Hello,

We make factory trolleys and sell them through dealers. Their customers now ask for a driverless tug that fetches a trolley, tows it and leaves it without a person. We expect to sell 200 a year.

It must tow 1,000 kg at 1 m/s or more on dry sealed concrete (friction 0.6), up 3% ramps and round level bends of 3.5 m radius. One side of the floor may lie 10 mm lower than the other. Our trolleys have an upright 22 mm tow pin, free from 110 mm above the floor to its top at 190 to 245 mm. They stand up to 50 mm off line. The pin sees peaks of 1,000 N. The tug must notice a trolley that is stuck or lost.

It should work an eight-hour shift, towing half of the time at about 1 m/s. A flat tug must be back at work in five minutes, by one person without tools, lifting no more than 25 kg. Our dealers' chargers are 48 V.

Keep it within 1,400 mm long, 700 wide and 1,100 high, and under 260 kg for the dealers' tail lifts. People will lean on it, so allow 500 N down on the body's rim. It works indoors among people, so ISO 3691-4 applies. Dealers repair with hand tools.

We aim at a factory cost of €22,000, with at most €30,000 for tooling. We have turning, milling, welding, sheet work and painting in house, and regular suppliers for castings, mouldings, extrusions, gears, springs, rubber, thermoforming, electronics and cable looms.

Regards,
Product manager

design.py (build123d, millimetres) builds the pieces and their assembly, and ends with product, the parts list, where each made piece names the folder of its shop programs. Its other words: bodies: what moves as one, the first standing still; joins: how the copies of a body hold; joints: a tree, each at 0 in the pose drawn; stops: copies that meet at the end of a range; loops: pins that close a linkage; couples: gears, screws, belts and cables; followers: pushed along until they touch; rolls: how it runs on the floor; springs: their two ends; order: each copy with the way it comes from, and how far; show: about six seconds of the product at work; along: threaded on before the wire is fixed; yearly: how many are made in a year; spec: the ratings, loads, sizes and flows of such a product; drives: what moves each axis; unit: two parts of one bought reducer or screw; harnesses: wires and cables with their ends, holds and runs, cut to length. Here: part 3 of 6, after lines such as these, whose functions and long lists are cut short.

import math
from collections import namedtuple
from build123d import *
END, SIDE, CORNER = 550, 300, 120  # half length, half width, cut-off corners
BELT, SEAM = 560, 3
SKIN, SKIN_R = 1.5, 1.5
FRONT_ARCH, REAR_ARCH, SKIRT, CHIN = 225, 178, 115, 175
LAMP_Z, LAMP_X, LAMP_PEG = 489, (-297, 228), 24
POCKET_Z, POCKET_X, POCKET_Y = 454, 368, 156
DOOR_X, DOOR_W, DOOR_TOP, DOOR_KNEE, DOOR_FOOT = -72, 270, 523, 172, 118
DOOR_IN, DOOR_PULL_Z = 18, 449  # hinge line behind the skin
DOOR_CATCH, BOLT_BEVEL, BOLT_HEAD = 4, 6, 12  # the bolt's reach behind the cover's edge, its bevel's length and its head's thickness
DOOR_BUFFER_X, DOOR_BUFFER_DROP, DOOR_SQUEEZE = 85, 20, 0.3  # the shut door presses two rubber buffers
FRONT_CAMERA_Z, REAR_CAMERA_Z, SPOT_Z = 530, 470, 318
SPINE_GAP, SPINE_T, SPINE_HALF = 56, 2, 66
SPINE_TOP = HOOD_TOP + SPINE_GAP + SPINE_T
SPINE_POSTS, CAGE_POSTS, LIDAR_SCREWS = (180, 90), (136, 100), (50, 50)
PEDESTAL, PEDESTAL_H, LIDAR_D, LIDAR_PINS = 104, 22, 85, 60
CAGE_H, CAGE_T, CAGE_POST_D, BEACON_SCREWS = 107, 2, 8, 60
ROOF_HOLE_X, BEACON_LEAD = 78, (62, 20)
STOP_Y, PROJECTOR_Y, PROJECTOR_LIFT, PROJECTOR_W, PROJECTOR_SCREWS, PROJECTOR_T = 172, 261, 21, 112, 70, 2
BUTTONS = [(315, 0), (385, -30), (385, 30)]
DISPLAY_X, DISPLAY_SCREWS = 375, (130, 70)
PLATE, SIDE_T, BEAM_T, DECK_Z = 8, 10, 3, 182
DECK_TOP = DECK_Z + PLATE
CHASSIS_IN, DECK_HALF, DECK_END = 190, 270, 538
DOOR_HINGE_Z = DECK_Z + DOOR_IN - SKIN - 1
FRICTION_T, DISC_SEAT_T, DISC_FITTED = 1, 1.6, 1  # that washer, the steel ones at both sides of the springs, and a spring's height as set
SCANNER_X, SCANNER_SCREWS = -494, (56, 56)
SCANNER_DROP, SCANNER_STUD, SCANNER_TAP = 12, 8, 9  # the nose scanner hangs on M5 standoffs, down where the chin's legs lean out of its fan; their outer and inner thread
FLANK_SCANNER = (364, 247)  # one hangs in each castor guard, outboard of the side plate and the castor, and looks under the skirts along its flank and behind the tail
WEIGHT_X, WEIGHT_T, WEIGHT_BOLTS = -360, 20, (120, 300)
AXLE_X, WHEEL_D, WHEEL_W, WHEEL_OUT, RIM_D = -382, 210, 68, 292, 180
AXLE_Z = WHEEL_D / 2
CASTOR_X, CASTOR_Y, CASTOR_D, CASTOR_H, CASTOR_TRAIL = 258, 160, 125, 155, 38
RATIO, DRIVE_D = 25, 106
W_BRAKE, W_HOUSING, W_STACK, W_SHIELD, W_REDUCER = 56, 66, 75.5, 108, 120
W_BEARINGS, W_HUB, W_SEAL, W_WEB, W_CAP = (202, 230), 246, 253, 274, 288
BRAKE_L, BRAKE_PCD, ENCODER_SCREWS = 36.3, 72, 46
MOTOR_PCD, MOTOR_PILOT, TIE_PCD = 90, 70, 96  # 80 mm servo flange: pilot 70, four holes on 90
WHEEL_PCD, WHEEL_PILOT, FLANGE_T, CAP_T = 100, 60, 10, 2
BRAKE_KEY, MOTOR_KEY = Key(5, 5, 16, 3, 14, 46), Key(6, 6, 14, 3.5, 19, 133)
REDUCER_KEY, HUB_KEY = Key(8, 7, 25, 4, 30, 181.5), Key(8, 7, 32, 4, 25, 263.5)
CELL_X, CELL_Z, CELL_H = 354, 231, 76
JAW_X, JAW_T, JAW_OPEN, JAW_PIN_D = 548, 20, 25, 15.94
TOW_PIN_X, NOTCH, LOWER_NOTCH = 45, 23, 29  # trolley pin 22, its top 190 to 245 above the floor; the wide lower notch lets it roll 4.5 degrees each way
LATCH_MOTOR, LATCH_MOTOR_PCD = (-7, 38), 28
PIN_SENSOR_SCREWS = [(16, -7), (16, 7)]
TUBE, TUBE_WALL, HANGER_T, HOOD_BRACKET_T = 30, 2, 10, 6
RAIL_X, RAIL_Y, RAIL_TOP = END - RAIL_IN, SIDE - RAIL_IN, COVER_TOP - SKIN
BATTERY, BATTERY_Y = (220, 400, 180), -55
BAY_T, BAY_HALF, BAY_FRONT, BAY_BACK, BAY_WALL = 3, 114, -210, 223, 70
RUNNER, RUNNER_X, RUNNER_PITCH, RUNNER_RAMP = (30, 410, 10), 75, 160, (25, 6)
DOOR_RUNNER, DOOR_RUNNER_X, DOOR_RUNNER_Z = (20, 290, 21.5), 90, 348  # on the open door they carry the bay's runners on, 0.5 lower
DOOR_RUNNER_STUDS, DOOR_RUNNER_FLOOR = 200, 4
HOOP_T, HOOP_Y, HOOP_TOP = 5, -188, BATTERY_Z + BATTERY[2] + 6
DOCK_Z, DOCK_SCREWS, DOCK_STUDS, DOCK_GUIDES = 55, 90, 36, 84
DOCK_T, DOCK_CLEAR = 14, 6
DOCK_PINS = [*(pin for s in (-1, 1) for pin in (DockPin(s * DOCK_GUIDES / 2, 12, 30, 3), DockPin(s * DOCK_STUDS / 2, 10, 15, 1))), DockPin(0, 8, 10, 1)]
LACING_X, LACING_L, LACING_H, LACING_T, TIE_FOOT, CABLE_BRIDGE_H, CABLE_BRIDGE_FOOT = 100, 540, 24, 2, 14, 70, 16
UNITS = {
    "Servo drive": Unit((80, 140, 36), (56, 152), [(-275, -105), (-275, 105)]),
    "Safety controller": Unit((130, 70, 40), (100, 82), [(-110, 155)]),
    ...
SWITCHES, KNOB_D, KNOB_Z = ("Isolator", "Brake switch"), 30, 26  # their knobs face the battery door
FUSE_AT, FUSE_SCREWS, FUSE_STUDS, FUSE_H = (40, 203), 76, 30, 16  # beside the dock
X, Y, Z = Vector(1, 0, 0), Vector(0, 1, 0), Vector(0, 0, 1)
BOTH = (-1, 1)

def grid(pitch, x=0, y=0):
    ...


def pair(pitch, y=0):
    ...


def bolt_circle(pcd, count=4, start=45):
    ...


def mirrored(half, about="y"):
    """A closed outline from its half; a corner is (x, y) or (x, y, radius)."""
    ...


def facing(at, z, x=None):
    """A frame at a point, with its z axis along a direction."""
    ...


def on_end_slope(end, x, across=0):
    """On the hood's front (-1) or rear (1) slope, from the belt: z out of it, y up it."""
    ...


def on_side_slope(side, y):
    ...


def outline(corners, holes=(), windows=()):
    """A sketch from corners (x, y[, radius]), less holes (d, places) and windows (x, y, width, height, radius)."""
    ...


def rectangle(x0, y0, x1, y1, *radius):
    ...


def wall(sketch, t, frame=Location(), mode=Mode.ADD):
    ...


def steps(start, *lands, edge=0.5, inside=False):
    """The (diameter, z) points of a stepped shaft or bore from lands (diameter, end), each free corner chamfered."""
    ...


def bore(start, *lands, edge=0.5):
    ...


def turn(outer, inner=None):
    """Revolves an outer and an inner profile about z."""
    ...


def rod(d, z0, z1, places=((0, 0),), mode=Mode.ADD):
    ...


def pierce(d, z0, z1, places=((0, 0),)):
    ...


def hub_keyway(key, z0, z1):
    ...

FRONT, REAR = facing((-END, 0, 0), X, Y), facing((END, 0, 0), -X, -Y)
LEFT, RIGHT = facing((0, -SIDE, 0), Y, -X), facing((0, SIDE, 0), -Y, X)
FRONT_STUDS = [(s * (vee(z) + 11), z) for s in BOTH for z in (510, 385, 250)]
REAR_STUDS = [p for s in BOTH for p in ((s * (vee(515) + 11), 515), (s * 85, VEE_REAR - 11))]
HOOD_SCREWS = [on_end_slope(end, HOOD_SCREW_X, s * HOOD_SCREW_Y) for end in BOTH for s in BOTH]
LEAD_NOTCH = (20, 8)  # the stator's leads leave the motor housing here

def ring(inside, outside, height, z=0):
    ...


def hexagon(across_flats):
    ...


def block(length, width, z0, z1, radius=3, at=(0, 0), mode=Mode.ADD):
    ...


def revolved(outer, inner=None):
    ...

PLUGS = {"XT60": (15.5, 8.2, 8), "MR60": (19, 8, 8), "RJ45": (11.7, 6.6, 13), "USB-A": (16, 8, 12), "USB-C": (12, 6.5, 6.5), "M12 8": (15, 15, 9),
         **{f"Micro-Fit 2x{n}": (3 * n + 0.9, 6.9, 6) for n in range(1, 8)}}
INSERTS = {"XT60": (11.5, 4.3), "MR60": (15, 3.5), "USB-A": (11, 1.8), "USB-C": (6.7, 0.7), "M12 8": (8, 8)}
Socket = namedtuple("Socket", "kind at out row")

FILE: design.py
SOCKETS = {
    "Servo drive": {"motor": Socket("MR60", (-40, -45, 20), -X, Y), "hall": Socket("Micro-Fit 2x3", (-40, -15, 20), -X, Y),
                    "encoder": Socket("Micro-Fit 2x3", (-40, 35, 20), -X, Y), "monitor": Socket("Micro-Fit 2x3", (20, 58, 36), Z, Y),
                    "supply": Socket("XT60", (20, -30, 36), Z, Y), "control": Socket("Micro-Fit 2x4", (20, 30, 36), Z, Y)},
    "Safety controller": {"system": Socket("Micro-Fit 2x7", (0, -35, 26), -Y, X), "stops": Socket("Micro-Fit 2x7", (20, 0, 40), Z, X),
                          "scanner": Socket("Micro-Fit 2x3", (-40, 0, 40), Z, X),
                          "left scanner": Socket("Micro-Fit 2x3", (65, 4, 26), X, Y), "right scanner": Socket("Micro-Fit 2x3", (65, 22, 26), X, Y),
                          "left speed": Socket("Micro-Fit 2x3", (-50, -25, 40), Z, X), "right speed": Socket("Micro-Fit 2x3", (-50, 25, 40), Z, X)},
    "Computer": {"system": Socket("Micro-Fit 2x3", (-40, -50, 26), -Y, X), "network": Socket("RJ45", (60, -50, 40), -Y, X),
                 "front camera": Socket("USB-A", (-85, 38, 46), -X, Y), "rear camera": Socket("USB-A", (85, 0, 48), X, Y), "display": Socket("USB-C", (60, -30, 58), Z, X)},
    "Network switch": {"supply": Socket("Micro-Fit 2x1", (-35, -25, 16), -X, Y), "computer": Socket("RJ45", (0, -45, 18), -Y, X), "lidar": Socket("RJ45", (-15, 28, 30), Z, X)},
    "Inertial sensor": {"system": Socket("Micro-Fit 2x2", (0, 18, 12), Y, X)},
    "Contactor": {"coil": Socket("Micro-Fit 2x1", (0, 24, 26), Y, X)},
    "Battery dock": {"data": Socket("Micro-Fit 2x1", (0, 0, 6), Z, X)},
    "Brake chopper": {"supply": Socket("XT60", (-25, 0, 45), Z, Y)},
    "Standby battery": {"supply": Socket("Micro-Fit 2x2", (-28, 24, 42), Z, Y)},
    "Brake switch": {"contacts": Socket("Micro-Fit 2x2", (0, 22, 26), Y, X)},
    "Marker lamp": {"supply": Socket("Micro-Fit 2x1", (0, 0, -12), -Z, X)},
    "Spot lamp": {"supply": Socket("Micro-Fit 2x1", (0, 0, -12), -Z, X)},
    "Line projector": {"supply": Socket("Micro-Fit 2x1", (0, 0, -15), -Z, X)},
    "Stereo camera": {"data": Socket("USB-C", (70, -15, -12), -Y, X)},
    "Depth camera": {"data": Socket("USB-C", (0, 0, -22), -Z, X)},
    "Display": {"data": Socket("USB-C", (0, 0, 0), -Z, X)},
    "Safety scanner": {"system": Socket("M12 8", (0, 0, 0), Z, X)},
}


def cut_sockets(name):
    for kind, at, out, row in SOCKETS.get(name, {}).values():
        w, h, deep = PLUGS[kind]
        corner = (h / 2,) if kind.startswith("M12") else ()
        wall(outline(rectangle(-w / 2 - 0.2, -h / 2 - 0.2, w / 2 + 0.2, h / 2 + 0.2, *corner)), deep + 0.2, facing(at, -out, row), Mode.SUBTRACT)
        if kind in INSERTS:
            w, h = INSERTS[kind]
            wall(outline(rectangle(-w / 2, -h / 2, w / 2, h / 2, 0.45 * h)), deep, facing(Vector(at) - out * 0.5, -out, row))


STUD_SEAT = 8


def power_studs(frame, pitch):
    """Two M6 terminal studs with their nuts."""
    for s in BOTH:
        place = frame * Pos(s * pitch / 2, 0)
        add(place * revolved(steps(0, (12, STUD_SEAT), (6, STUD_SEAT + 9), edge=0)))
        wall(hexagon(10), 5, place * Pos(0, 0, STUD_SEAT + 1.5))


def make_terminal_boot():
    """Stretched over a stud's 12 mm pillar, it covers its nut and lug; the lug lies on z = 0, and its cable leaves along x."""
    with BuildPart() as boot:
        turn([(20, -STUD_SEAT), (20, 12, 4)])
        block(18, 14, -6.5, 9, 0, (9, 0))
        pierce(10.8, -STUD_SEAT, 0)
        pierce(16, -3, 10)
        block(20, 11, -5, 7.5, 0, (10, 0), Mode.SUBTRACT)
    return boot.part


UNIT_STUDS, ANTENNAS = 28, [(-60, 30), (60, 30)]
FIN_GAPS = {"Servo drive": range(-32, 8, 8), "Computer": range(-32, 40, 8), "Brake chopper": range(-8, 40, 8)}


def make_unit(name):
    """A cased unit on a flanged base"""
    (length, width, height), screws, _ = UNITS[name]
    with BuildPart() as unit:
        block(length, width, 0, height)
        block(length, width + 22, 0, 3)
        pierce(4.5, 0, 3, grid(screws))
        cut_sockets(name)
        if name in ("Contactor", "Isolator"):
            power_studs(Pos(0, 0, height) * Rot(0, 0, 90 if name == "Contactor" else 0), UNIT_STUDS)
        if name in SWITCHES:
            add(facing((0, -width / 2, KNOB_Z), Y) * ring(0, 10.2, 12), mode=Mode.SUBTRACT)
        for x in FIN_GAPS.get(name, ()):
            block(4, width, height - 5, height, 0, (x, 0), Mode.SUBTRACT)
        if name == "Computer":
            rod(6.35, height, height + 8, ANTENNAS)
    return unit.part


def make_switch_knob():
    with BuildPart() as knob:
        turn(steps(-11, (10, 0.3), (KNOB_D, 5)))
        block(8, 28, 5, 20, 2)
    return knob.part


def make_antenna():
    return revolved([(10, 0), (10, 25), (7, 100)], [(6.35, 0), (6.35, 9), (0, 9), (0, 100)])


def make_main_fuse():
    with BuildPart() as holder:
        block(24, FUSE_SCREWS + 12, 0, 4)
        block(24, 56, 0, FUSE_H)
        pierce(4.5, 0, 4, [(0, s * FUSE_SCREWS / 2) for s in BOTH])
        power_studs(Pos(0, 0, FUSE_H) * Rot(0, 0, 90), FUSE_STUDS)
    return holder.part


def make_battery():
    width, length, height = BATTERY
    with BuildPart() as pack:
        block(width, length, 0, height, 10)
        wall(outline(mirrored([(70, 1), (70, -32, 12)]), windows=[(0, -10, 116, 20, 5)]), 18, Pos(0, -length / 2, 100))
        pierce(10, height - 9, height, [(0, HOOP_Y)])
        for x, d, deep, _ in DOCK_PINS:
            socket = revolved([(d + 3.2, 0), (d + 0.2, 1.5), (d + 0.2, deep + DOCK_CLEAR + 1)])
            add(facing((x, length / 2, DOCK_Z - BAY_T - RUNNER[2]), -Y) * socket, mode=Mode.SUBTRACT)
    return pack.part

def make_battery_dock():
    with BuildPart() as dock:
        block(110, 44, -DOCK_T, 0)
        block(62, 26, 0, 6)
        for x, d, length, taper in DOCK_PINS:
            add(Pos(x, 0, -DOCK_T - DOCK_CLEAR) * revolved([(d - 2 * taper, -length), (d, 3 * taper - length), (d, DOCK_CLEAR)]))
        cut_sockets("Battery dock")
        power_studs(Pos(0, 0, 6), DOCK_STUDS)
        pierce(5, -12, 0, [(s * DOCK_SCREWS / 2, 0) for s in BOTH])
    return dock.part


def make_wheel_rim():
    inside = WHEEL_OUT - WHEEL_W
    with BuildPart() as rim:
        turn([(RIM_D, inside), (RIM_D, WHEEL_OUT - 1)], bore(inside, (RIM_D - 8, W_WEB), (WHEEL_PILOT, W_WEB + 6), (RIM_D - 8, WHEEL_OUT - 1)))
        pierce(11, W_WEB, W_WEB + 6, bolt_circle(WHEEL_PCD))
    return rim.part


def make_tyre():
    inside, middle = WHEEL_OUT - WHEEL_W, WHEEL_OUT - WHEEL_W / 2
    groove = [(WHEEL_D, middle - 3), (WHEEL_D - 8, middle - 2), (WHEEL_D - 8, middle + 2), (WHEEL_D, middle + 3)]
    return revolved([(WHEEL_D, inside, 13), *groove, (WHEEL_D, WHEEL_OUT, 13)], [(RIM_D, inside), (RIM_D, WHEEL_OUT)])


def make_reducer_case():
    with BuildPart() as case:
        turn(steps(W_REDUCER, (DRIVE_D, CHASSIS_IN), (67.96, CHASSIS_IN + 3.5)),
             bore(W_REDUCER, (MOTOR_PILOT, 123.5), (32.1, 144), (44.1, 151), (80.1, 166), (48.1, CHASSIS_IN + 3.5), edge=0))
        pierce(5, W_REDUCER, W_REDUCER + 12, bolt_circle(MOTOR_PCD, start=0))
        pierce(6, CHASSIS_IN - 13, CHASSIS_IN, bolt_circle(MOTOR_PCD, start=0))
    return case.part


def keyed_hub(outer, key, z0, z1):
    with BuildPart() as hub:
        turn(outer)
        pierce(key.shaft, z0, z1)
        hub_keyway(key, z0, z1)
    return hub.part


def make_reducer_input():
    return keyed_hub(steps(124, (32, 144.1), (44, 150.9), edge=0), MOTOR_KEY, 124, 144)


def make_reducer_output():
    return keyed_hub(steps(151.1, (80, 165.9), (48, 195.5), edge=0), REDUCER_KEY, 166, 195.5)


def make_brake_disc():
    return keyed_hub(steps(W_BRAKE - 18.1, (24, W_BRAKE - 6), (62, W_BRAKE - 0.1), edge=0), BRAKE_KEY, W_BRAKE - 19, W_BRAKE)


def make_brake():
    back = W_BRAKE - BRAKE_L
    with BuildPart() as brake:
        turn(steps(back, (87, W_BRAKE - 11), (86, W_BRAKE - 6.1), edge=0), [(25, back), (25, W_BRAKE - 6.1)])
        rod(8, back, W_BRAKE, bolt_circle(BRAKE_PCD, 3, 270))
        pierce(4.3, back, W_BRAKE, bolt_circle(BRAKE_PCD, 3, 270))
        pierce(3, back, back + 8, bolt_circle(ENCODER_SCREWS, 2, 0))
    return brake.part


def make_encoder():
    face = W_BRAKE - BRAKE_L
    with BuildPart() as encoder:
        rod(38, face - 12, face)
        block(54, 10, face - 2, face)
        pierce(3.4, face - 2, face, bolt_circle(ENCODER_SCREWS, 2, 0))
        pierce(26.2, face - 9, face - 3)
        pierce(9, face - 12, face)
    return encoder.part


def make_stator():
    with BuildPart() as stator:
        turn(steps(W_STACK - 6.7, (80.6, W_STACK), (85, W_STACK + 23), (80.6, W_STACK + 28.5), edge=0),
             bore(W_STACK - 6.7, (65.6, W_STACK), (63, W_STACK + 23), (65.6, W_STACK + 28.5), edge=0))
        block(LEAD_NOTCH[0] - 0.4, 14, W_HOUSING + 2.2, W_HOUSING + LEAD_NOTCH[1] - 0.2, 0, (0, 45))
    return stator.part


def make_load_cell():
    top = CELL_H / 2
    half = [(-25.5, -17), (-25.5, top), (25.5, top), (25.5, 22), (-14, 22), (-14, 17)]
    with BuildPart() as cell:
        wall(outline(half + [(-x, -z) for x, z in half]), 25, facing((-12.5, 0, 0), X, Y))
        pierce(12, 22, top)
        pierce(12, -top, -22)
    return cell.part


def make_pin_sensor():
    with BuildPart() as sensor:
        block(26, 22, 0, 10, 2, (TOW_PIN_X - NOTCH / 2 - 14, 0))
        pierce(3.4, 0, 10, PIN_SENSOR_SCREWS)
    return sensor.part


def lamp_stem(name):
    rod(12, -12, 0)
    rod(4, -3, 0, [(s * LAMP_PEG, 0) for s in BOTH])
    cut_sockets(name)


def make_marker_lamp():
    with BuildPart() as lamp:
        block(72, 20, 0, 7, 8)
        fillet(lamp.edges().group_by(Axis.Z)[-1], 4)
        lamp_stem("Marker lamp")
    return lamp.part


SPOT_FACE = Pos(0, 0, 26) * Rot(15, 0, 0)


def make_spot_lamp():
    with BuildPart() as lamp:
        block(118, 66, 0, 40, 26)
        split(bisect_by=Plane(SPOT_FACE), keep=Keep.BOTTOM)
        lamp_stem("Spot lamp")
    return lamp.part


def make_line_projector():
    with BuildPart() as lamp:
        wall(outline(rectangle(-22, -15, 22, 15, 4)), PROJECTOR_W, facing((-PROJECTOR_W / 2, 0, 0), X, Y))
        for x in range(-40, 41, 10):
            block(4, 10, -15, 15, 0, (x, 22), Mode.SUBTRACT)
        for s in BOTH:
            add(facing((s * PROJECTOR_W / 2, 0, 0), X * -s) * ring(0, 5, 10), mode=Mode.SUBTRACT)
        cut_sockets("Line projector")
    return lamp.part


def make_pane(length, width, t):
    with BuildPart() as pane:
        block(length, width, 0, t, 4)
    return pane.part


def make_camera(name, width, screws):
    with BuildPart() as camera:
        block(width, 24, 0, 5, 6)
        block(screws + 12, 30, -22, 0, 5)
        pierce(4, -9, 0, pair(screws))
        pierce(14, 4, 5, [(s * 0.3 * width, 0) for s in BOTH])
        cut_sockets(name)
    return camera.part


def make_display():
    with BuildPart() as display:
        block(165, 105, 0, 9, 6)
        pierce(4, 0, 7, grid(DISPLAY_SCREWS))
        cut_sockets("Display")
    return display.part


def make_safety_scanner():
    with BuildPart() as scanner:
        block(80, 80, -55, 0, 12)
        turn([(56, -92, 4), (72, -55)])
        pierce(5, -10, 0, grid(SCANNER_SCREWS))
        cut_sockets("Safety scanner")
    return scanner.part


LIDAR_BOOT = -10


def make_lidar_base():
    with BuildPart() as base:
        turn(steps(0, (LIDAR_D, 26), edge=1))
        add(facing((0, 0, 12), X) * ring(0, 11, ROOF_HOLE_X))
        rod(13, LIDAR_BOOT, 19, [(ROOF_HOLE_X, 0)])
        pierce(4, 0, 8, grid(LIDAR_SCREWS))
        pierce(4.05, 0, 7, [(0, s * LIDAR_PINS / 2) for s in BOTH])
    return base.part


def make_beacon_base():
    with BuildPart() as base:
        turn([(88, 0), (88, 36, 8)])
        add(facing((0, 0, 8), Vector(BEACON_LEAD)) * ring(0, 7, math.hypot(*BEACON_LEAD)))
        rod(9, -6, 13, [BEACON_LEAD])
        pierce(4, 0, 10, [(0, s * BEACON_SCREWS / 2) for s in BOTH])
    return base.part


def make_door_latch():
    """Behind the door's skin; z points inward."""
    with BuildPart() as latch:
        block(140, 64, 0, 2, 5)
        block(108, 64, 0, 17, 4)
        block(104, 48, -SKIN - 1, 0, 4)
        block(94, 38, -SKIN - 1, 14, 3, mode=Mode.SUBTRACT)
        block(24.4, 20, 0.8, 6.2, 0, (0, 26), Mode.SUBTRACT)
        pierce(6, 0, 2, [(s * 62, 0) for s in BOTH])
    return latch.part


def make_door_bolt():
    """Its head slides on the door's skin; the cover's edge meets only the bevel, at 29 degrees."""
    tip = DOOR_TOP + SEAM + DOOR_CATCH - DOOR_PULL_Z
    head = [(tip - 22, 1), (tip - 20, 0.1), (tip, 0.1), (tip, 1), (tip - BOLT_BEVEL, BOLT_HEAD), (tip - 14, BOLT_HEAD), (tip - 22, 6)]
    with BuildPart() as bolt:
        wall(outline([(-9, 1), *head, (-9, 6)]), 24, facing((-12, 0, 0), X, Y))
        block(86, 28, 1, 6, 2, (0, 5))
        block(86, 4, -2, 1, 1, (0, -7))
    return bolt.part


# ================================================================ Catalogue units
SWIVEL_CASTOR_PLATE_D = 125  # wheel diameter
SWIVEL_CASTOR_PLATE_W = 37  # tread width
SWIVEL_CASTOR_PLATE_H = 155  # total height, floor to plate top
SWIVEL_CASTOR_PLATE_PL = 100  # plate length
SWIVEL_CASTOR_PLATE_PW = 85  # plate width
SWIVEL_CASTOR_PLATE_PT = 3  # plate thickness
SWIVEL_CASTOR_PLATE_HX = 80  # bolt holes apart, along the plate's length
SWIVEL_CASTOR_PLATE_HY = 60  # bolt holes apart, along its width
SWIVEL_CASTOR_PLATE_HOLE = 9  # bolt hole
SWIVEL_CASTOR_PLATE_OFF = 38  # axle behind the swivel axis
SWIVEL_CASTOR_PLATE_HUB = 44  # hub length, between the fork's legs
SWIVEL_CASTOR_PLATE_AXLE = 10  # axle bolt
SWIVEL_CASTOR_PLATE_T = 3  # fork sheet thickness
SWIVEL_CASTOR_PLATE_RACE = 64  # diameter of the swivel bearing
SWIVEL_CASTOR_PLATE_RH = 11  # height of the swivel bearing


def make_swivel_castor_plate_plate():
    with BuildPart() as plate:
        with Locations((0, 0, -SWIVEL_CASTOR_PLATE_PT / 2)):
            Box(SWIVEL_CASTOR_PLATE_PL, SWIVEL_CASTOR_PLATE_PW, SWIVEL_CASTOR_PLATE_PT)
        fillet(plate.edges().filter_by(Axis.Z), 2.5 * SWIVEL_CASTOR_PLATE_PT)
        with GridLocations(SWIVEL_CASTOR_PLATE_HX, SWIVEL_CASTOR_PLATE_HY, 2, 2):
            Hole(SWIVEL_CASTOR_PLATE_HOLE / 2)
        with Locations((0, 0, -SWIVEL_CASTOR_PLATE_PT)):  # upper ball race
            Cone(0.36 * SWIVEL_CASTOR_PLATE_RACE, 0.46 * SWIVEL_CASTOR_PLATE_RACE, 0.45 * SWIVEL_CASTOR_PLATE_RH, rotation=(180, 0, 0), align=(Align.CENTER, Align.CENTER, Align.MIN))
        floor = SWIVEL_CASTOR_PLATE_PT + SWIVEL_CASTOR_PLATE_RH + SWIVEL_CASTOR_PLATE_T
        with Locations((0, 0, -floor / 2 - 0.2)):  # king pin, riveted under the fork
            Cylinder(SWIVEL_CASTOR_PLATE_AXLE / 2 + 1, floor + 0.4 - SWIVEL_CASTOR_PLATE_PT)
        with Locations((0, 0, -floor - 0.2)):
            Cone(0.8 * SWIVEL_CASTOR_PLATE_AXLE + 1, 0.6 * SWIVEL_CASTOR_PLATE_AXLE, 0.3 * SWIVEL_CASTOR_PLATE_AXLE, rotation=(180, 0, 0), align=(Align.CENTER, Align.CENTER, Align.MIN))
        Cylinder(0.8 * SWIVEL_CASTOR_PLATE_AXLE, SWIVEL_CASTOR_PLATE_PT, mode=Mode.SUBTRACT)  # the pin's head lies sunk in the plate
    return plate.part


def make_swivel_castor_plate_fork():
    top, axle = -SWIVEL_CASTOR_PLATE_PT - SWIVEL_CASTOR_PLATE_RH, SWIVEL_CASTOR_PLATE_D / 2 - SWIVEL_CASTOR_PLATE_H
    with BuildPart() as fork:
        with BuildSketch(Plane.YZ):  # bent sheet: a crown and two legs
            with Locations((0, top - SWIVEL_CASTOR_PLATE_H)):
                RectangleRounded(SWIVEL_CASTOR_PLATE_HUB + 2 * SWIVEL_CASTOR_PLATE_T, 2 * SWIVEL_CASTOR_PLATE_H, 2.5 * SWIVEL_CASTOR_PLATE_T)
                RectangleRounded(SWIVEL_CASTOR_PLATE_HUB, 2 * SWIVEL_CASTOR_PLATE_H - 2 * SWIVEL_CASTOR_PLATE_T, 1.5 * SWIVEL_CASTOR_PLATE_T, mode=Mode.SUBTRACT)
        extrude(amount=2 * SWIVEL_CASTOR_PLATE_D, both=True)
        with BuildSketch(Plane.XZ):  # outline from the side
            with Locations((-SWIVEL_CASTOR_PLATE_OFF, axle)):
                Circle(1.3 * SWIVEL_CASTOR_PLATE_AXLE)
            with Locations((0, top - SWIVEL_CASTOR_PLATE_RH / 2)):
                Rectangle(SWIVEL_CASTOR_PLATE_RACE, SWIVEL_CASTOR_PLATE_RH)
            make_hull()
        extrude(amount=SWIVEL_CASTOR_PLATE_D, both=True, mode=Mode.INTERSECT)
        with Locations((0, 0, top)):  # lower ball race
            Cone(SWIVEL_CASTOR_PLATE_RACE / 2, 0.46 * SWIVEL_CASTOR_PLATE_RACE, 0.5 * SWIVEL_CASTOR_PLATE_RH, align=(Align.CENTER, Align.CENTER, Align.MIN))
        with Locations((0, 0, top)):
            Cylinder(SWIVEL_CASTOR_PLATE_AXLE / 2 + 1.1, 3 * SWIVEL_CASTOR_PLATE_RH, mode=Mode.SUBTRACT)
        with Locations(Location((-SWIVEL_CASTOR_PLATE_OFF, 0, axle), (90, 0, 0))):
            Cylinder(SWIVEL_CASTOR_PLATE_AXLE / 2, SWIVEL_CASTOR_PLATE_HUB + 2 * SWIVEL_CASTOR_PLATE_T + 1.6 * SWIVEL_CASTOR_PLATE_AXLE)
        for side in (-1, 1):  # bolt head and nut
            with BuildSketch(Plane((-SWIVEL_CASTOR_PLATE_OFF, side * (SWIVEL_CASTOR_PLATE_HUB / 2 + SWIVEL_CASTOR_PLATE_T), axle), (1, 0, 0), (0, side, 0))):
                RegularPolygon(0.8 * SWIVEL_CASTOR_PLATE_AXLE, 6, major_radius=False)
            extrude(amount=0.65 * SWIVEL_CASTOR_PLATE_AXLE)
    return fork.part


def make_swivel_castor_plate_wheel():
    with BuildPart() as wheel:
        with Locations(Location((-SWIVEL_CASTOR_PLATE_OFF, 0, SWIVEL_CASTOR_PLATE_D / 2 - SWIVEL_CASTOR_PLATE_H), (90, 0, 0))):
            Cylinder(SWIVEL_CASTOR_PLATE_D / 2, SWIVEL_CASTOR_PLATE_W)
        fillet(wheel.edges().filter_by(GeomType.CIRCLE), 0.16 * SWIVEL_CASTOR_PLATE_W)
        for side in (-1, 1):
            with Locations(Location((-SWIVEL_CASTOR_PLATE_OFF, side * SWIVEL_CASTOR_PLATE_W / 2, SWIVEL_CASTOR_PLATE_D / 2 - SWIVEL_CASTOR_PLATE_H), (90, 0, 0))):
                Cylinder(0.38 * SWIVEL_CASTOR_PLATE_D, 0.06 * SWIVEL_CASTOR_PLATE_W, mode=Mode.SUBTRACT)  # the rim lies in from the tread
                Cylinder(0.33 * SWIVEL_CASTOR_PLATE_D, 0.6 * SWIVEL_CASTOR_PLATE_W, mode=Mode.SUBTRACT)
        with Locations(Location((-SWIVEL_CASTOR_PLATE_OFF, 0, SWIVEL_CASTOR_PLATE_D / 2 - SWIVEL_CASTOR_PLATE_H), (90, 0, 0))):
            Cylinder(0.9 * SWIVEL_CASTOR_PLATE_AXLE + 2, SWIVEL_CASTOR_PLATE_HUB - 0.4)
            Cylinder(SWIVEL_CASTOR_PLATE_AXLE / 2 + 0.1, 2 * SWIVEL_CASTOR_PLATE_HUB, mode=Mode.SUBTRACT)
    return wheel.part


SHAFT_SEAL_D = 40  # shaft diameter
SHAFT_SEAL_OD = 62  # outer diameter, of the housing's bore
SHAFT_SEAL_W = 7  # width
SHAFT_SEAL_DUST = 1  # dust lips: 0 for type A, 1 for type AS


def make_shaft_seal_seal():
    r, h, w = SHAFT_SEAL_D / 2, (SHAFT_SEAL_OD - SHAFT_SEAL_D) / 2, SHAFT_SEAL_W  # h is the room between shaft and housing
    ring = [(0.93, 0), (1, 0.1), (1, 0.9), (0.93, 1), (0.76, 1), (0.72, 0.95), (0.72, 0.28)]
    # the lip touches the shaft at 0.72 of the width: steep (45 deg) on the oil side, shallow (25 deg) on the air side
    lip = [(0.3, 0.28), (0.25, 0.42), (0.3, 0.56), (0.3, 0.76), (0.36, 0.8), (0.36, 0.88), (0.3, 0.95), (0.23, 0.95), (0, 0.72), (0.205, 0.28), (0.22, 0)]
    with BuildPart() as seal:
        with BuildSketch(Plane.XZ):
            with BuildLine():
                Polyline(*[(r + a * h, b * w) for a, b in ring], *[(r + a * w, b * w) for a, b in lip], close=True)
            make_face()
            with Locations((r + 0.34 * w, 0.66 * w)):
                Circle(0.07 * w)  # the garter spring, in its groove, a little to the air side of the edge
            if SHAFT_SEAL_DUST:
                with BuildLine():
                    Polyline(*[(r + a * w, b * w) for a, b in [(0.25, 0.02), (0.25, 0.2), (0, 0.1), (0, 0.04)]], close=True)
                make_face()
        revolve(axis=Axis.Z)
    return seal.part


PLANETARY_GEAR_MOTOR_D = 36  # gearbox diameter
PLANETARY_GEAR_MOTOR_MOTOR = 35.8  # motor diameter
PLANETARY_GEAR_MOTOR_GEAR = 39.5  # gearbox length, longer with each stage
PLANETARY_GEAR_MOTOR_CAN = 57  # motor length behind it
PLANETARY_GEAR_MOTOR_ENC = 0  # encoder's length behind the motor, without its plug; 0 without one
PLANETARY_GEAR_MOTOR_SHAFT = 8  # shaft diameter
PLANETARY_GEAR_MOTOR_FLAT = 7  # shaft thickness at the flat
PLANETARY_GEAR_MOTOR_CUT = 15  # length of the flat
PLANETARY_GEAR_MOTOR_E = 20  # shaft length from the front face
PLANETARY_GEAR_MOTOR_BOSS = 22  # centring boss diameter
PLANETARY_GEAR_MOTOR_BH = 2.5  # centring boss height
PLANETARY_GEAR_MOTOR_PCD = LATCH_MOTOR_PCD  # bolt circle
PLANETARY_GEAR_MOTOR_N = 4  # tapped holes
PLANETARY_GEAR_MOTOR_MS = 3  # thread of the holes
PLANETARY_GEAR_MOTOR_DEEP = 7  # depth of the holes


def make_planetary_gear_motor_gearbox():
    with BuildPart() as box:
        with Locations((0, 0, -PLANETARY_GEAR_MOTOR_GEAR / 2)):
            Cylinder(PLANETARY_GEAR_MOTOR_D / 2, PLANETARY_GEAR_MOTOR_GEAR)
        chamfer(box.edges(), 0.4)
        with BuildSketch(Plane.XY.offset(-PLANETARY_GEAR_MOTOR_DEEP - 1), Plane.XY.offset(2 - PLANETARY_GEAR_MOTOR_GEAR)):
            Circle(PLANETARY_GEAR_MOTOR_D / 2)
            Circle(PLANETARY_GEAR_MOTOR_D / 2 - 0.4, mode=Mode.SUBTRACT)
        extrude(amount=0.5, mode=Mode.SUBTRACT)  # joints of front cover, ring gear and motor flange
        with Locations((0, 0, PLANETARY_GEAR_MOTOR_BH / 2)):
            Cylinder(PLANETARY_GEAR_MOTOR_BOSS / 2, PLANETARY_GEAR_MOTOR_BH)
        with PolarLocations(PLANETARY_GEAR_MOTOR_PCD / 2, PLANETARY_GEAR_MOTOR_N, 45):
            Cylinder(PLANETARY_GEAR_MOTOR_MS / 2, 2 * PLANETARY_GEAR_MOTOR_DEEP, mode=Mode.SUBTRACT)
        Cylinder(PLANETARY_GEAR_MOTOR_SHAFT / 2 + 0.1, 2 * PLANETARY_GEAR_MOTOR_DEEP, mode=Mode.SUBTRACT)
    return box.part


def make_planetary_gear_motor_motor():
    end = -PLANETARY_GEAR_MOTOR_GEAR - PLANETARY_GEAR_MOTOR_CAN
    with BuildPart() as motor:
        with Locations((0, 0, end + PLANETARY_GEAR_MOTOR_CAN / 2)):
            Cylinder(PLANETARY_GEAR_MOTOR_MOTOR / 2, PLANETARY_GEAR_MOTOR_CAN)
        fillet(motor.edges().group_by(Axis.Z)[0], PLANETARY_GEAR_MOTOR_MOTOR * 0.03)
        with Locations((0, 0, end + PLANETARY_GEAR_MOTOR_CAN * 0.45)):
            Cylinder(PLANETARY_GEAR_MOTOR_MOTOR / 2 + 0.08, PLANETARY_GEAR_MOTOR_CAN * 0.6)  # flux ring rolled round the can
        if PLANETARY_GEAR_MOTOR_ENC:
            with Locations((0, 0, end - PLANETARY_GEAR_MOTOR_ENC / 2)):
                Cylinder(PLANETARY_GEAR_MOTOR_MOTOR * 0.45, PLANETARY_GEAR_MOTOR_ENC)  # encoder under its cap
            with Locations((0, -PLANETARY_GEAR_MOTOR_MOTOR * 0.2, end - PLANETARY_GEAR_MOTOR_ENC - 2)):
                Box(15, 5, 5)  # six-way plug
            with Locations((0, -PLANETARY_GEAR_MOTOR_MOTOR * 0.2, end - PLANETARY_GEAR_MOTOR_ENC - 3)):
                Box(13, 3.6, 4, mode=Mode.SUBTRACT)
        else:
            with Locations((0, 0, end - 1)):
                Cylinder(PLANETARY_GEAR_MOTOR_MOTOR * 0.16, 2)  # rear bearing
            with Locations((PLANETARY_GEAR_MOTOR_MOTOR * 0.33, 0, end - 2.5), (-PLANETARY_GEAR_MOTOR_MOTOR * 0.33, 0, end - 2.5)):
                Box(0.5, PLANETARY_GEAR_MOTOR_MOTOR * 0.09, 7)  # terminals
    return motor.part


def make_planetary_gear_motor_shaft():
    with BuildPart() as shaft:
        with Locations((0, 0, (PLANETARY_GEAR_MOTOR_E - PLANETARY_GEAR_MOTOR_DEEP) / 2)):
            Cylinder(PLANETARY_GEAR_MOTOR_SHAFT / 2, PLANETARY_GEAR_MOTOR_E + PLANETARY_GEAR_MOTOR_DEEP)
        chamfer(shaft.edges().group_by(Axis.Z)[-1], 0.4)
        with Locations((PLANETARY_GEAR_MOTOR_FLAT, 0, PLANETARY_GEAR_MOTOR_E - PLANETARY_GEAR_MOTOR_CUT / 2)):
            Box(PLANETARY_GEAR_MOTOR_SHAFT, PLANETARY_GEAR_MOTOR_SHAFT, PLANETARY_GEAR_MOTOR_CUT, mode=Mode.SUBTRACT)  # the flat
    return shaft.part


EMERGENCY_STOP_D = 22  # threaded body in the hole
EMERGENCY_STOP_COLLAR = 29.5  # collar diameter
EMERGENCY_STOP_COLLAR_H = 11  # collar height
EMERGENCY_STOP_HEAD = 30  # mushroom head diameter
EMERGENCY_STOP_HEAD_H = 19  # head height
EMERGENCY_STOP_RISE = 39  # head's top above the panel, without a key
EMERGENCY_STOP_TRAVEL = 5  # travel to the latch
EMERGENCY_STOP_KEY_D = 0  # lock barrel in the head, 0 for twist release
EMERGENCY_STOP_PANEL = 2  # panel thickness that it is drawn for
EMERGENCY_STOP_MAX_PANEL = 5  # thickest panel
EMERGENCY_STOP_NUT = 29  # fixing ring diameter
EMERGENCY_STOP_NUT_H = 6  # fixing ring height
EMERGENCY_STOP_DEEP = 47  # depth behind the panel's front, without solder tabs
EMERGENCY_STOP_BLOCK_W = 10  # width of one contact block
EMERGENCY_STOP_BLOCK_L = 38  # length of the contact blocks
EMERGENCY_STOP_BLOCKS = 2  # contact blocks side by side
EMERGENCY_STOP_SCREW = 5.5  # head of a terminal screw, turned from behind (0: solder tabs)
EMERGENCY_STOP_TERM_W = 0  # solder tab's width (0: screw terminals)
EMERGENCY_STOP_TERM_T = 0  # solder tab's thickness
EMERGENCY_STOP_TERM_L = 0  # solder tab's length


def make_emergency_stop_body():
    with BuildPart() as body:
        Cylinder(EMERGENCY_STOP_COLLAR / 2, EMERGENCY_STOP_COLLAR_H, align=(Align.CENTER, Align.CENTER, Align.MIN))
        fillet(body.edges().group_by(Axis.Z)[-1], 1.2)
        Cylinder(EMERGENCY_STOP_D / 2, EMERGENCY_STOP_MAX_PANEL + EMERGENCY_STOP_NUT_H + 2, rotation=(180, 0, 0), align=(Align.CENTER, Align.CENTER, Align.MIN))
        with Locations((0, 0, EMERGENCY_STOP_COLLAR_H)):
            Cylinder(0.41 * EMERGENCY_STOP_D + 0.15, 2 * EMERGENCY_STOP_TRAVEL + 2, mode=Mode.SUBTRACT)  # the head's stem slides here
    return body.part


def make_emergency_stop_head():
    with BuildPart() as head:
        with Locations((0, 0, EMERGENCY_STOP_RISE - EMERGENCY_STOP_HEAD_H / 2)):
            Cylinder(EMERGENCY_STOP_HEAD / 2, EMERGENCY_STOP_HEAD_H)
        fillet(head.edges().group_by(Axis.Z)[-1], 0.5 * EMERGENCY_STOP_HEAD_H)
        fillet(head.edges().group_by(Axis.Z)[0], 1.5)
        with Locations((0, 0, EMERGENCY_STOP_COLLAR_H - 0.8)):
            Cylinder(0.41 * EMERGENCY_STOP_D, EMERGENCY_STOP_RISE - EMERGENCY_STOP_COLLAR_H - 2, align=(Align.CENTER, Align.CENTER, Align.MIN))
        if EMERGENCY_STOP_KEY_D:
            with Locations((0, 0, EMERGENCY_STOP_RISE - 1)):
                Cylinder(EMERGENCY_STOP_KEY_D / 2, 5, align=(Align.CENTER, Align.CENTER, Align.MIN))
            with Locations((0, 0, EMERGENCY_STOP_RISE + 4)):
                Box(2, 0.55 * EMERGENCY_STOP_KEY_D, 6, mode=Mode.SUBTRACT)  # keyway
        else:
            with BuildSketch(Plane.XY.offset(EMERGENCY_STOP_RISE)):  # arrows that show the way to turn
                for a in (0, 120, 240):
                    SlotArc(CenterArc((0, 0), 0.19 * EMERGENCY_STOP_HEAD, a, 60), 0.035 * EMERGENCY_STOP_HEAD)
                    with Locations(Location((0.19 * EMERGENCY_STOP_HEAD * math.cos(math.radians(a)), 0.19 * EMERGENCY_STOP_HEAD * math.sin(math.radians(a)), 0), (0, 0, a + 30))):
                        RegularPolygon(0.07 * EMERGENCY_STOP_HEAD, 3)
            extrude(amount=-0.7, mode=Mode.SUBTRACT)
    return head.part


def make_emergency_stop_nut():
    with BuildPart() as nut:
        with Locations((0, 0, -EMERGENCY_STOP_PANEL - EMERGENCY_STOP_NUT_H / 2)):
            Cylinder(EMERGENCY_STOP_NUT / 2, EMERGENCY_STOP_NUT_H)
            with PolarLocations(EMERGENCY_STOP_NUT / 2, 12):
                Cylinder(0.05 * EMERGENCY_STOP_NUT, EMERGENCY_STOP_NUT_H, mode=Mode.SUBTRACT)
            Cylinder(EMERGENCY_STOP_D / 2, EMERGENCY_STOP_NUT_H, mode=Mode.SUBTRACT)
    return nut.part


def make_emergency_stop_contacts():
    top = -EMERGENCY_STOP_MAX_PANEL - EMERGENCY_STOP_NUT_H - 2
    with BuildPart() as contacts:
        with Locations((0, 0, top - 3)):
            Box(EMERGENCY_STOP_COLLAR, EMERGENCY_STOP_COLLAR, 6)  # coupling on the body's end
        fillet(contacts.edges().filter_by(Axis.Z), 2)
        with Locations((0, 0, (top - 6 - EMERGENCY_STOP_DEEP) / 2)):
            with GridLocations(EMERGENCY_STOP_BLOCK_W, 0, EMERGENCY_STOP_BLOCKS, 1):
                Box(EMERGENCY_STOP_BLOCK_W - 0.3, EMERGENCY_STOP_BLOCK_L, EMERGENCY_STOP_DEEP + top - 6)
        if EMERGENCY_STOP_SCREW:
            with GridLocations(EMERGENCY_STOP_BLOCK_W, EMERGENCY_STOP_BLOCK_L, EMERGENCY_STOP_BLOCKS, 2):
                with Locations((0, 0, 8 - EMERGENCY_STOP_DEEP)):
                    Box(4.5, 12, 4.5, mode=Mode.SUBTRACT)  # the wire goes in at the block's end
            with GridLocations(EMERGENCY_STOP_BLOCK_W, EMERGENCY_STOP_BLOCK_L - 10, EMERGENCY_STOP_BLOCKS, 2):
                with Locations((0, 0, -EMERGENCY_STOP_DEEP)):
                    Cylinder(EMERGENCY_STOP_SCREW / 2 + 0.5, 6, mode=Mode.SUBTRACT)
                with Locations((0, 0, 2.2 - EMERGENCY_STOP_DEEP)):
                    Cylinder(EMERGENCY_STOP_SCREW / 2, 2.4)  # terminal screw, sunk
                with Locations((0, 0, 1 - EMERGENCY_STOP_DEEP)):
                    Box(EMERGENCY_STOP_SCREW, 1, 1.6, mode=Mode.SUBTRACT)
        else:
            with Locations((0, 0, -EMERGENCY_STOP_DEEP - EMERGENCY_STOP_TERM_L / 2)):
                with GridLocations(EMERGENCY_STOP_BLOCK_W, EMERGENCY_STOP_BLOCK_L - 1.6 * EMERGENCY_STOP_TERM_W, EMERGENCY_STOP_BLOCKS, 2):
                    Box(EMERGENCY_STOP_TERM_W, EMERGENCY_STOP_TERM_T, EMERGENCY_STOP_TERM_L)
    return contacts.part


PANEL_PUSH_BUTTON_BARREL = 19  # barrel thread, major diameter
PANEL_PUSH_BUTTON_HEAD = 22  # head diameter
PANEL_PUSH_BUTTON_HEAD_H = 2  # head height
PANEL_PUSH_BUTTON_BUTTON = 14.5  # button diameter
PANEL_PUSH_BUTTON_RAISE = 0.3  # how far the button stands above the head
PANEL_PUSH_BUTTON_TRAVEL = 2.5  # button travel
PANEL_PUSH_BUTTON_THREAD_L = 16  # threaded length behind the panel's front
PANEL_PUSH_BUTTON_DEPTH = 30  # depth behind the panel's front, without the tabs
PANEL_PUSH_BUTTON_TABS = [[-4.75, 0], [0, 0], [4.75, 0]]  # tabs' places, x and y
PANEL_PUSH_BUTTON_TAB_L = 7  # tab length
PANEL_PUSH_BUTTON_NUT = 22  # nut across flats
PANEL_PUSH_BUTTON_PANEL = 2  # panel thickness for which the nut is drawn
PANEL_PUSH_BUTTON_RING = []  # diameter of the light ring, on lit sizes


def make_panel_push_button_body():
    with BuildPart() as body:
        with Locations((0, 0, PANEL_PUSH_BUTTON_HEAD_H / 2)):
            Cylinder(PANEL_PUSH_BUTTON_HEAD / 2, PANEL_PUSH_BUTTON_HEAD_H)
        chamfer(body.edges().sort_by(Axis.Z)[-1], 0.8)
        with Locations((0, 0, -PANEL_PUSH_BUTTON_THREAD_L / 2)):
            Cylinder(PANEL_PUSH_BUTTON_BARREL / 2, PANEL_PUSH_BUTTON_THREAD_L)
        with Locations((0, 0, -PANEL_PUSH_BUTTON_DEPTH / 2)):
            Cylinder(PANEL_PUSH_BUTTON_BARREL / 2 - 1, PANEL_PUSH_BUTTON_DEPTH)  # plastic switch block
        with Locations(*[(x, y, -PANEL_PUSH_BUTTON_DEPTH - PANEL_PUSH_BUTTON_TAB_L / 2) for x, y in PANEL_PUSH_BUTTON_TABS]):
            Box(0.5, 2.2 if PANEL_PUSH_BUTTON_BARREL < 14 else 2.8, PANEL_PUSH_BUTTON_TAB_L)
        with Locations(*[Location((x, y, -PANEL_PUSH_BUTTON_DEPTH - PANEL_PUSH_BUTTON_TAB_L + 2), (0, 90, 0)) for x, y in PANEL_PUSH_BUTTON_TABS]):
            Cylinder(0.6, 1, mode=Mode.SUBTRACT)
        for ring in PANEL_PUSH_BUTTON_RING:  # light ring round the button
            with Locations((0, 0, PANEL_PUSH_BUTTON_HEAD_H)):
                Cylinder(ring / 2, 0.5, mode=Mode.SUBTRACT)
        with Locations((0, 0, PANEL_PUSH_BUTTON_HEAD_H - 2.6 - PANEL_PUSH_BUTTON_TRAVEL)):
            Cylinder(PANEL_PUSH_BUTTON_BUTTON / 2 + 0.1, 9, align=(Align.CENTER, Align.CENTER, Align.MIN), mode=Mode.SUBTRACT)
    return body.part


def make_panel_push_button_button():
    with BuildPart() as button:
        with Locations((0, 0, PANEL_PUSH_BUTTON_HEAD_H - 2.5)):
            Cylinder(PANEL_PUSH_BUTTON_BUTTON / 2, 2.5 + PANEL_PUSH_BUTTON_RAISE, align=(Align.CENTER, Align.CENTER, Align.MIN))
        fillet(button.edges().sort_by(Axis.Z)[-1], 0.25)
    return button.part


def make_panel_push_button_nut():
    with BuildPart() as nut:
        with BuildSketch(Plane.XY.offset(-PANEL_PUSH_BUTTON_PANEL)):
            RegularPolygon(PANEL_PUSH_BUTTON_NUT / 2, 6, major_radius=False)
            Circle(PANEL_PUSH_BUTTON_BARREL / 2 + 0.04, mode=Mode.SUBTRACT)
        extrude(amount=-3)
    return nut.part


EXTERNAL_CIRCLIP_T = 1.2  # ring thickness
EXTERNAL_CIRCLIP_LUG = 4  # height of the lugs, across the ring
EXTERNAL_CIRCLIP_B = 2.6  # ring's width opposite the gap
EXTERNAL_CIRCLIP_HOLE = 2  # plier holes
EXTERNAL_CIRCLIP_WIDE = 4  # width of a lug, along the ring
EXTERNAL_CIRCLIP_GROOVE = 19  # groove diameter
EXTERNAL_CIRCLIP_GAP = 3.6  # gap between the lugs, fitted


def make_external_circlip_ring():
    inner = EXTERNAL_CIRCLIP_GROOVE / 2  # it sits on the groove's floor
    across = EXTERNAL_CIRCLIP_GAP / 2 + EXTERNAL_CIRCLIP_WIDE / 2  # from the middle to a plier hole
    with BuildPart() as ring:
        with BuildSketch() as flat:
            with Locations((0, 0.2 * EXTERNAL_CIRCLIP_B)):
                Circle(inner + 0.8 * EXTERNAL_CIRCLIP_B)  # off centre: the ring thins towards its lugs
            with Locations((-across, -0.6 * inner), (across, -0.6 * inner)):
                Rectangle(EXTERNAL_CIRCLIP_WIDE, inner + EXTERNAL_CIRCLIP_LUG, align=(Align.CENTER, Align.MAX))
            Circle(inner + EXTERNAL_CIRCLIP_LUG, mode=Mode.INTERSECT)
            Circle(inner, mode=Mode.SUBTRACT)
            Rectangle(EXTERNAL_CIRCLIP_GAP, inner + 2 * EXTERNAL_CIRCLIP_LUG, align=(Align.CENTER, Align.MAX), mode=Mode.SUBTRACT)
            fillet(flat.vertices(), 0.15 * EXTERNAL_CIRCLIP_B)
            down = math.sqrt((inner + EXTERNAL_CIRCLIP_LUG - EXTERNAL_CIRCLIP_HOLE) ** 2 - across**2)
            with Locations((-across, -down), (across, -down)):
                Circle(EXTERNAL_CIRCLIP_HOLE / 2, mode=Mode.SUBTRACT)  # for the pliers
        extrude(amount=EXTERNAL_CIRCLIP_T)
    return ring.part


INTERNAL_CIRCLIP_T = 2  # ring thickness
INTERNAL_CIRCLIP_LUG = 7.3  # height of the lugs, across the ring
INTERNAL_CIRCLIP_B = 5.5  # ring's width opposite the gap
INTERNAL_CIRCLIP_HOLE = 2.5  # plier holes
INTERNAL_CIRCLIP_GROOVE = 65  # groove diameter
INTERNAL_CIRCLIP_GAP = 8.1  # gap between the lugs, fitted


def make_internal_circlip_ring():
    outer = INTERNAL_CIRCLIP_GROOVE / 2  # it presses on the groove's floor
    reach, across = outer - INTERNAL_CIRCLIP_LUG + INTERNAL_CIRCLIP_HOLE, INTERNAL_CIRCLIP_GAP / 2 + INTERNAL_CIRCLIP_HOLE  # a plier hole from the middle of the ring, and of the gap
    turn = math.asin(across / reach)
    with BuildPart() as ring:
        with BuildSketch() as flat:
            Circle(outer + INTERNAL_CIRCLIP_B)
            with Locations((0, -0.2 * INTERNAL_CIRCLIP_B)):
                Circle(outer - 0.8 * INTERNAL_CIRCLIP_B, mode=Mode.SUBTRACT)  # off centre: the ring thins towards its lugs
            with Locations(Location((0, 0, 0), (0, 0, math.degrees(turn)))):
                with Locations((-INTERNAL_CIRCLIP_GAP / 4, -outer)):
                    Rectangle(2 * INTERNAL_CIRCLIP_HOLE + INTERNAL_CIRCLIP_GAP / 2, 2 * INTERNAL_CIRCLIP_LUG)
            mirror(about=Plane.YZ)
            Circle(outer, mode=Mode.INTERSECT)
            Rectangle(INTERNAL_CIRCLIP_GAP, 2 * outer, align=(Align.CENTER, Align.MAX), mode=Mode.SUBTRACT)
            fillet(flat.vertices(), 0.2 * INTERNAL_CIRCLIP_B)
            with Locations(*[(side * across, -reach * math.cos(turn)) for side in (-1, 1)]):
                Circle(INTERNAL_CIRCLIP_HOLE / 2, mode=Mode.SUBTRACT)  # for the pliers
        extrude(amount=INTERNAL_CIRCLIP_T)
    return ring.part


WAVE_WASHER_OD = 31.6  # outer diameter
WAVE_WASHER_ID = 26.4  # inner diameter
WAVE_WASHER_T = 0.4  # sheet thickness
WAVE_WASHER_HIGH = 1.6  # working height, as drawn


def wave_washer_helper(radius):
    turns = [math.radians(10 * i) for i in range(36)]
    wave = (WAVE_WASHER_HIGH - WAVE_WASHER_T) / 2
    return Edge.make_spline([(radius * math.cos(a), radius * math.sin(a), wave + wave * math.cos(3 * a)) for a in turns], periodic=True)


def make_wave_washer_washer():
    with BuildPart() as washer:
        sheet = Face.make_surface_from_curves(wave_washer_helper(WAVE_WASHER_ID / 2), wave_washer_helper(WAVE_WASHER_OD / 2))  # the waved underside
        extrude(sheet, amount=WAVE_WASHER_T, dir=(0, 0, 1))
    return washer.part


DISC_SPRING_OD = 16  # outside
DISC_SPRING_ID = 8.2  # inside
DISC_SPRING_T = 0.9  # thickness


def make_disc_spring():
    """DIN 2093 A 16, 1.25 high when free, at its fitted height."""
    return revolved([(DISC_SPRING_OD, 0), (DISC_SPRING_OD, DISC_SPRING_T)], [(DISC_SPRING_ID, DISC_FITTED - DISC_SPRING_T), (DISC_SPRING_ID, DISC_FITTED)])


INDEX_PLUNGER_D = 16  # body's thread
INDEX_PLUNGER_PITCH = 1.5  # thread pitch, fine
INDEX_PLUNGER_PIN = 8  # pin diameter, hardened, -0.02 to -0.05
INDEX_PLUNGER_TRAVEL = 8  # the pin stands out by, and draws back by
INDEX_PLUNGER_THREAD = 26  # thread length under the hexagon
INDEX_PLUNGER_AF = 19  # hexagon across flats
INDEX_PLUNGER_HEX = 8  # hexagon height
INDEX_PLUNGER_KNOB = 31  # knob diameter
INDEX_PLUNGER_KNOBH = 29  # knob height

def make_index_plunger_body():
    with BuildPart() as body:
        Cylinder(INDEX_PLUNGER_D / 2, INDEX_PLUNGER_THREAD, align=(Align.CENTER, Align.CENTER, Align.MAX))
        chamfer(body.edges().group_by(Axis.Z)[0], 0.6 * INDEX_PLUNGER_PITCH)
        with BuildSketch():
            RegularPolygon(INDEX_PLUNGER_AF / 2, 6, major_radius=False)
        extrude(amount=INDEX_PLUNGER_HEX)
        Cylinder(INDEX_PLUNGER_PIN / 2 + 0.03, 4 * INDEX_PLUNGER_THREAD, mode=Mode.SUBTRACT)
    return body.part


def make_index_plunger_plunger():
    low, r = INDEX_PLUNGER_HEX + 0.3, INDEX_PLUNGER_KNOB / 2  # the knob's underside
    with BuildPart() as plunger:
        with Locations((0, 0, -INDEX_PLUNGER_THREAD - INDEX_PLUNGER_TRAVEL)):
            Cylinder(INDEX_PLUNGER_PIN / 2, INDEX_PLUNGER_THREAD + INDEX_PLUNGER_TRAVEL + low + 1, align=(Align.CENTER, Align.CENTER, Align.MIN))
        chamfer(plunger.edges().group_by(Axis.Z)[0], 0.08 * INDEX_PLUNGER_PIN)
        with BuildSketch(Plane.XZ):
            with BuildLine():
                neck = Spline((0.62 * r, low), (0.94 * r, low + 0.55 * INDEX_PLUNGER_KNOBH), tangents=((-0.1, 1), (1, 0.9)))
                rim = ThreePointArc(neck @ 1, (r, low + 0.65 * INDEX_PLUNGER_KNOBH), (0.93 * r, low + 0.76 * INDEX_PLUNGER_KNOBH))
                crown = Spline(rim @ 1, (0, low + INDEX_PLUNGER_KNOBH), tangents=((-0.6, 0.5), (-1, 0)))
                Polyline(crown @ 1, (0, low), neck @ 0)
            make_face()
        revolve(axis=Axis.Z)
    return plunger.part


RUBBER_FOOT_STUD_D = 15  # diameter at the product
RUBBER_FOOT_STUD_D2 = 12.6  # diameter at the floor
RUBBER_FOOT_STUD_H = 15  # height of the foot, without the stud
RUBBER_FOOT_STUD_STUD = 4  # stud thread: M
RUBBER_FOOT_STUD_L = 13  # stud length
RUBBER_FOOT_STUD_PLATE = 1.5  # plate thickness


def make_rubber_foot_stud_stud():
    with BuildPart() as stud:
        with Locations((0, 0, RUBBER_FOOT_STUD_L / 2)):
            Cylinder(RUBBER_FOOT_STUD_STUD / 2, RUBBER_FOOT_STUD_L)
        chamfer(stud.edges().group_by(Axis.Z)[-1], RUBBER_FOOT_STUD_STUD * 0.1)
        with Locations((0, 0, -RUBBER_FOOT_STUD_PLATE / 2)):
            Cylinder(RUBBER_FOOT_STUD_D / 2 - 1, RUBBER_FOOT_STUD_PLATE)
    return stud.part


def make_rubber_foot_stud_foot():
    with BuildPart() as foot:
        with Locations((0, 0, -RUBBER_FOOT_STUD_H / 2)):
            Cone(RUBBER_FOOT_STUD_D2 / 2, RUBBER_FOOT_STUD_D / 2, RUBBER_FOOT_STUD_H)
        fillet(foot.edges().group_by(Axis.Z)[0], 0.06 * RUBBER_FOOT_STUD_D)
        with Locations((0, 0, -RUBBER_FOOT_STUD_PLATE / 2)):
            Cylinder(RUBBER_FOOT_STUD_D / 2 - 1, RUBBER_FOOT_STUD_PLATE, mode=Mode.SUBTRACT)  # rubber reaches round the plate's edge
    return foot.part


# ================================================================ Where each copy stands
DRIVES = [facing((AXLE_X, 0, AXLE_Z), -Y, X), facing((AXLE_X, 0, AXLE_Z), Y, -X)]
CASTORS = [Pos(CASTOR_X, s * CASTOR_Y, CASTOR_H) for s in BOTH]
NOSE_SCANNER = Pos(SCANNER_X, 0, DECK_Z - SCANNER_DROP)
FLANK_SCANNERS = [Pos(FLANK_SCANNER[0], s * FLANK_SCANNER[1], REAR_ARCH) for s in BOTH]
CORNERS = [facing((i * (END - CORNER / 2), j * (SIDE - CORNER / 2), 0), (-i, -j, 0), (j, -i, 0)) for i in BOTH for j in BOTH]
POCKETS = [face * Pos(s * x, POCKET_Z) for face, x in ((FRONT, POCKET_Y), (REAR, POCKET_Y), (LEFT, POCKET_X), (RIGHT, POCKET_X)) for s in BOTH]
LAMPS = [corner * Pos(0, LAMP_Z) for corner in CORNERS] + [side * Pos(s * x, LAMP_Z) for s, side in zip(BOTH, (LEFT, RIGHT)) for x in LAMP_X]
DOOR = LEFT * Pos(-DOOR_X, 0)
STUDS = [*(FRONT * Pos(*p, SKIN) for p in FRONT_STUDS), *(REAR * Pos(*p, SKIN) for p in REAR_STUDS), *(DOOR * Pos(s * 62, DOOR_PULL_Z, SKIN) for s in BOTH)]
DOOR_RUNNERS = [DOOR * Pos(s * DOOR_RUNNER_X, DOOR_RUNNER_Z, SKIN) for s in BOTH]
RUNNER_STUDS = [place * Pos(0, s * DOOR_RUNNER_STUDS / 2) for place in DOOR_RUNNERS for s in BOTH]
DOOR_BUFFERS = [DOOR * Pos(s * DOOR_BUFFER_X, RAIL_TOP - TUBE - DOOR_BUFFER_DROP, SKIN + RUBBER_FOOT_STUD_H - DOOR_SQUEEZE) for s in BOTH]
HINGES = [facing((DOOR_X, DOOR_IN - SIDE, DOOR_HINGE_Z), X * s, Y) for s in BOTH]
DISC_SEATS = (DOOR_W / 2, DOOR_W / 2 + DISC_SEAT_T + 2 * DISC_FITTED)
SPOT = FRONT * Pos(0, SPOT_Z, SKIN)
HOOD = Pos(0, 0, BELT)
HOOD_SEATS = [HOOD * place for place in HOOD_SCREWS]
STOPS = [HOOD * on_side_slope(s, STOP_Y) for s in BOTH]
PROJECTORS = [HOOD * on_side_slope(s, PROJECTOR_Y) for s in BOTH]
PUSH_BUTTONS = [HOOD * on_end_slope(-1, *at) * Pos(0, 0, SPINE_T) for at in BUTTONS]
DISPLAY = HOOD * on_end_slope(1, DISPLAY_X)
LIDAR_Z, BEACON_Z = SPINE_TOP + PEDESTAL_H, SPINE_TOP + CAGE_H + CAGE_T
BAY = Pos(DOOR_X, BATTERY_Y, DECK_TOP)
DOCK = BAY * facing((0, BAY_BACK - BAY_T, DOCK_Z), Y, X)
HOOP = Pos(DOOR_X, BATTERY_Y + HOOP_Y, HOOP_TOP)
LATCH = Pos(JAW_X, 0, 0)
CABLE_BRIDGE = Pos(WEIGHT_X - WEIGHT_BOLTS[0] / 2, 0, DECK_TOP + 2 * WEIGHT_T + CABLE_BRIDGE_H)
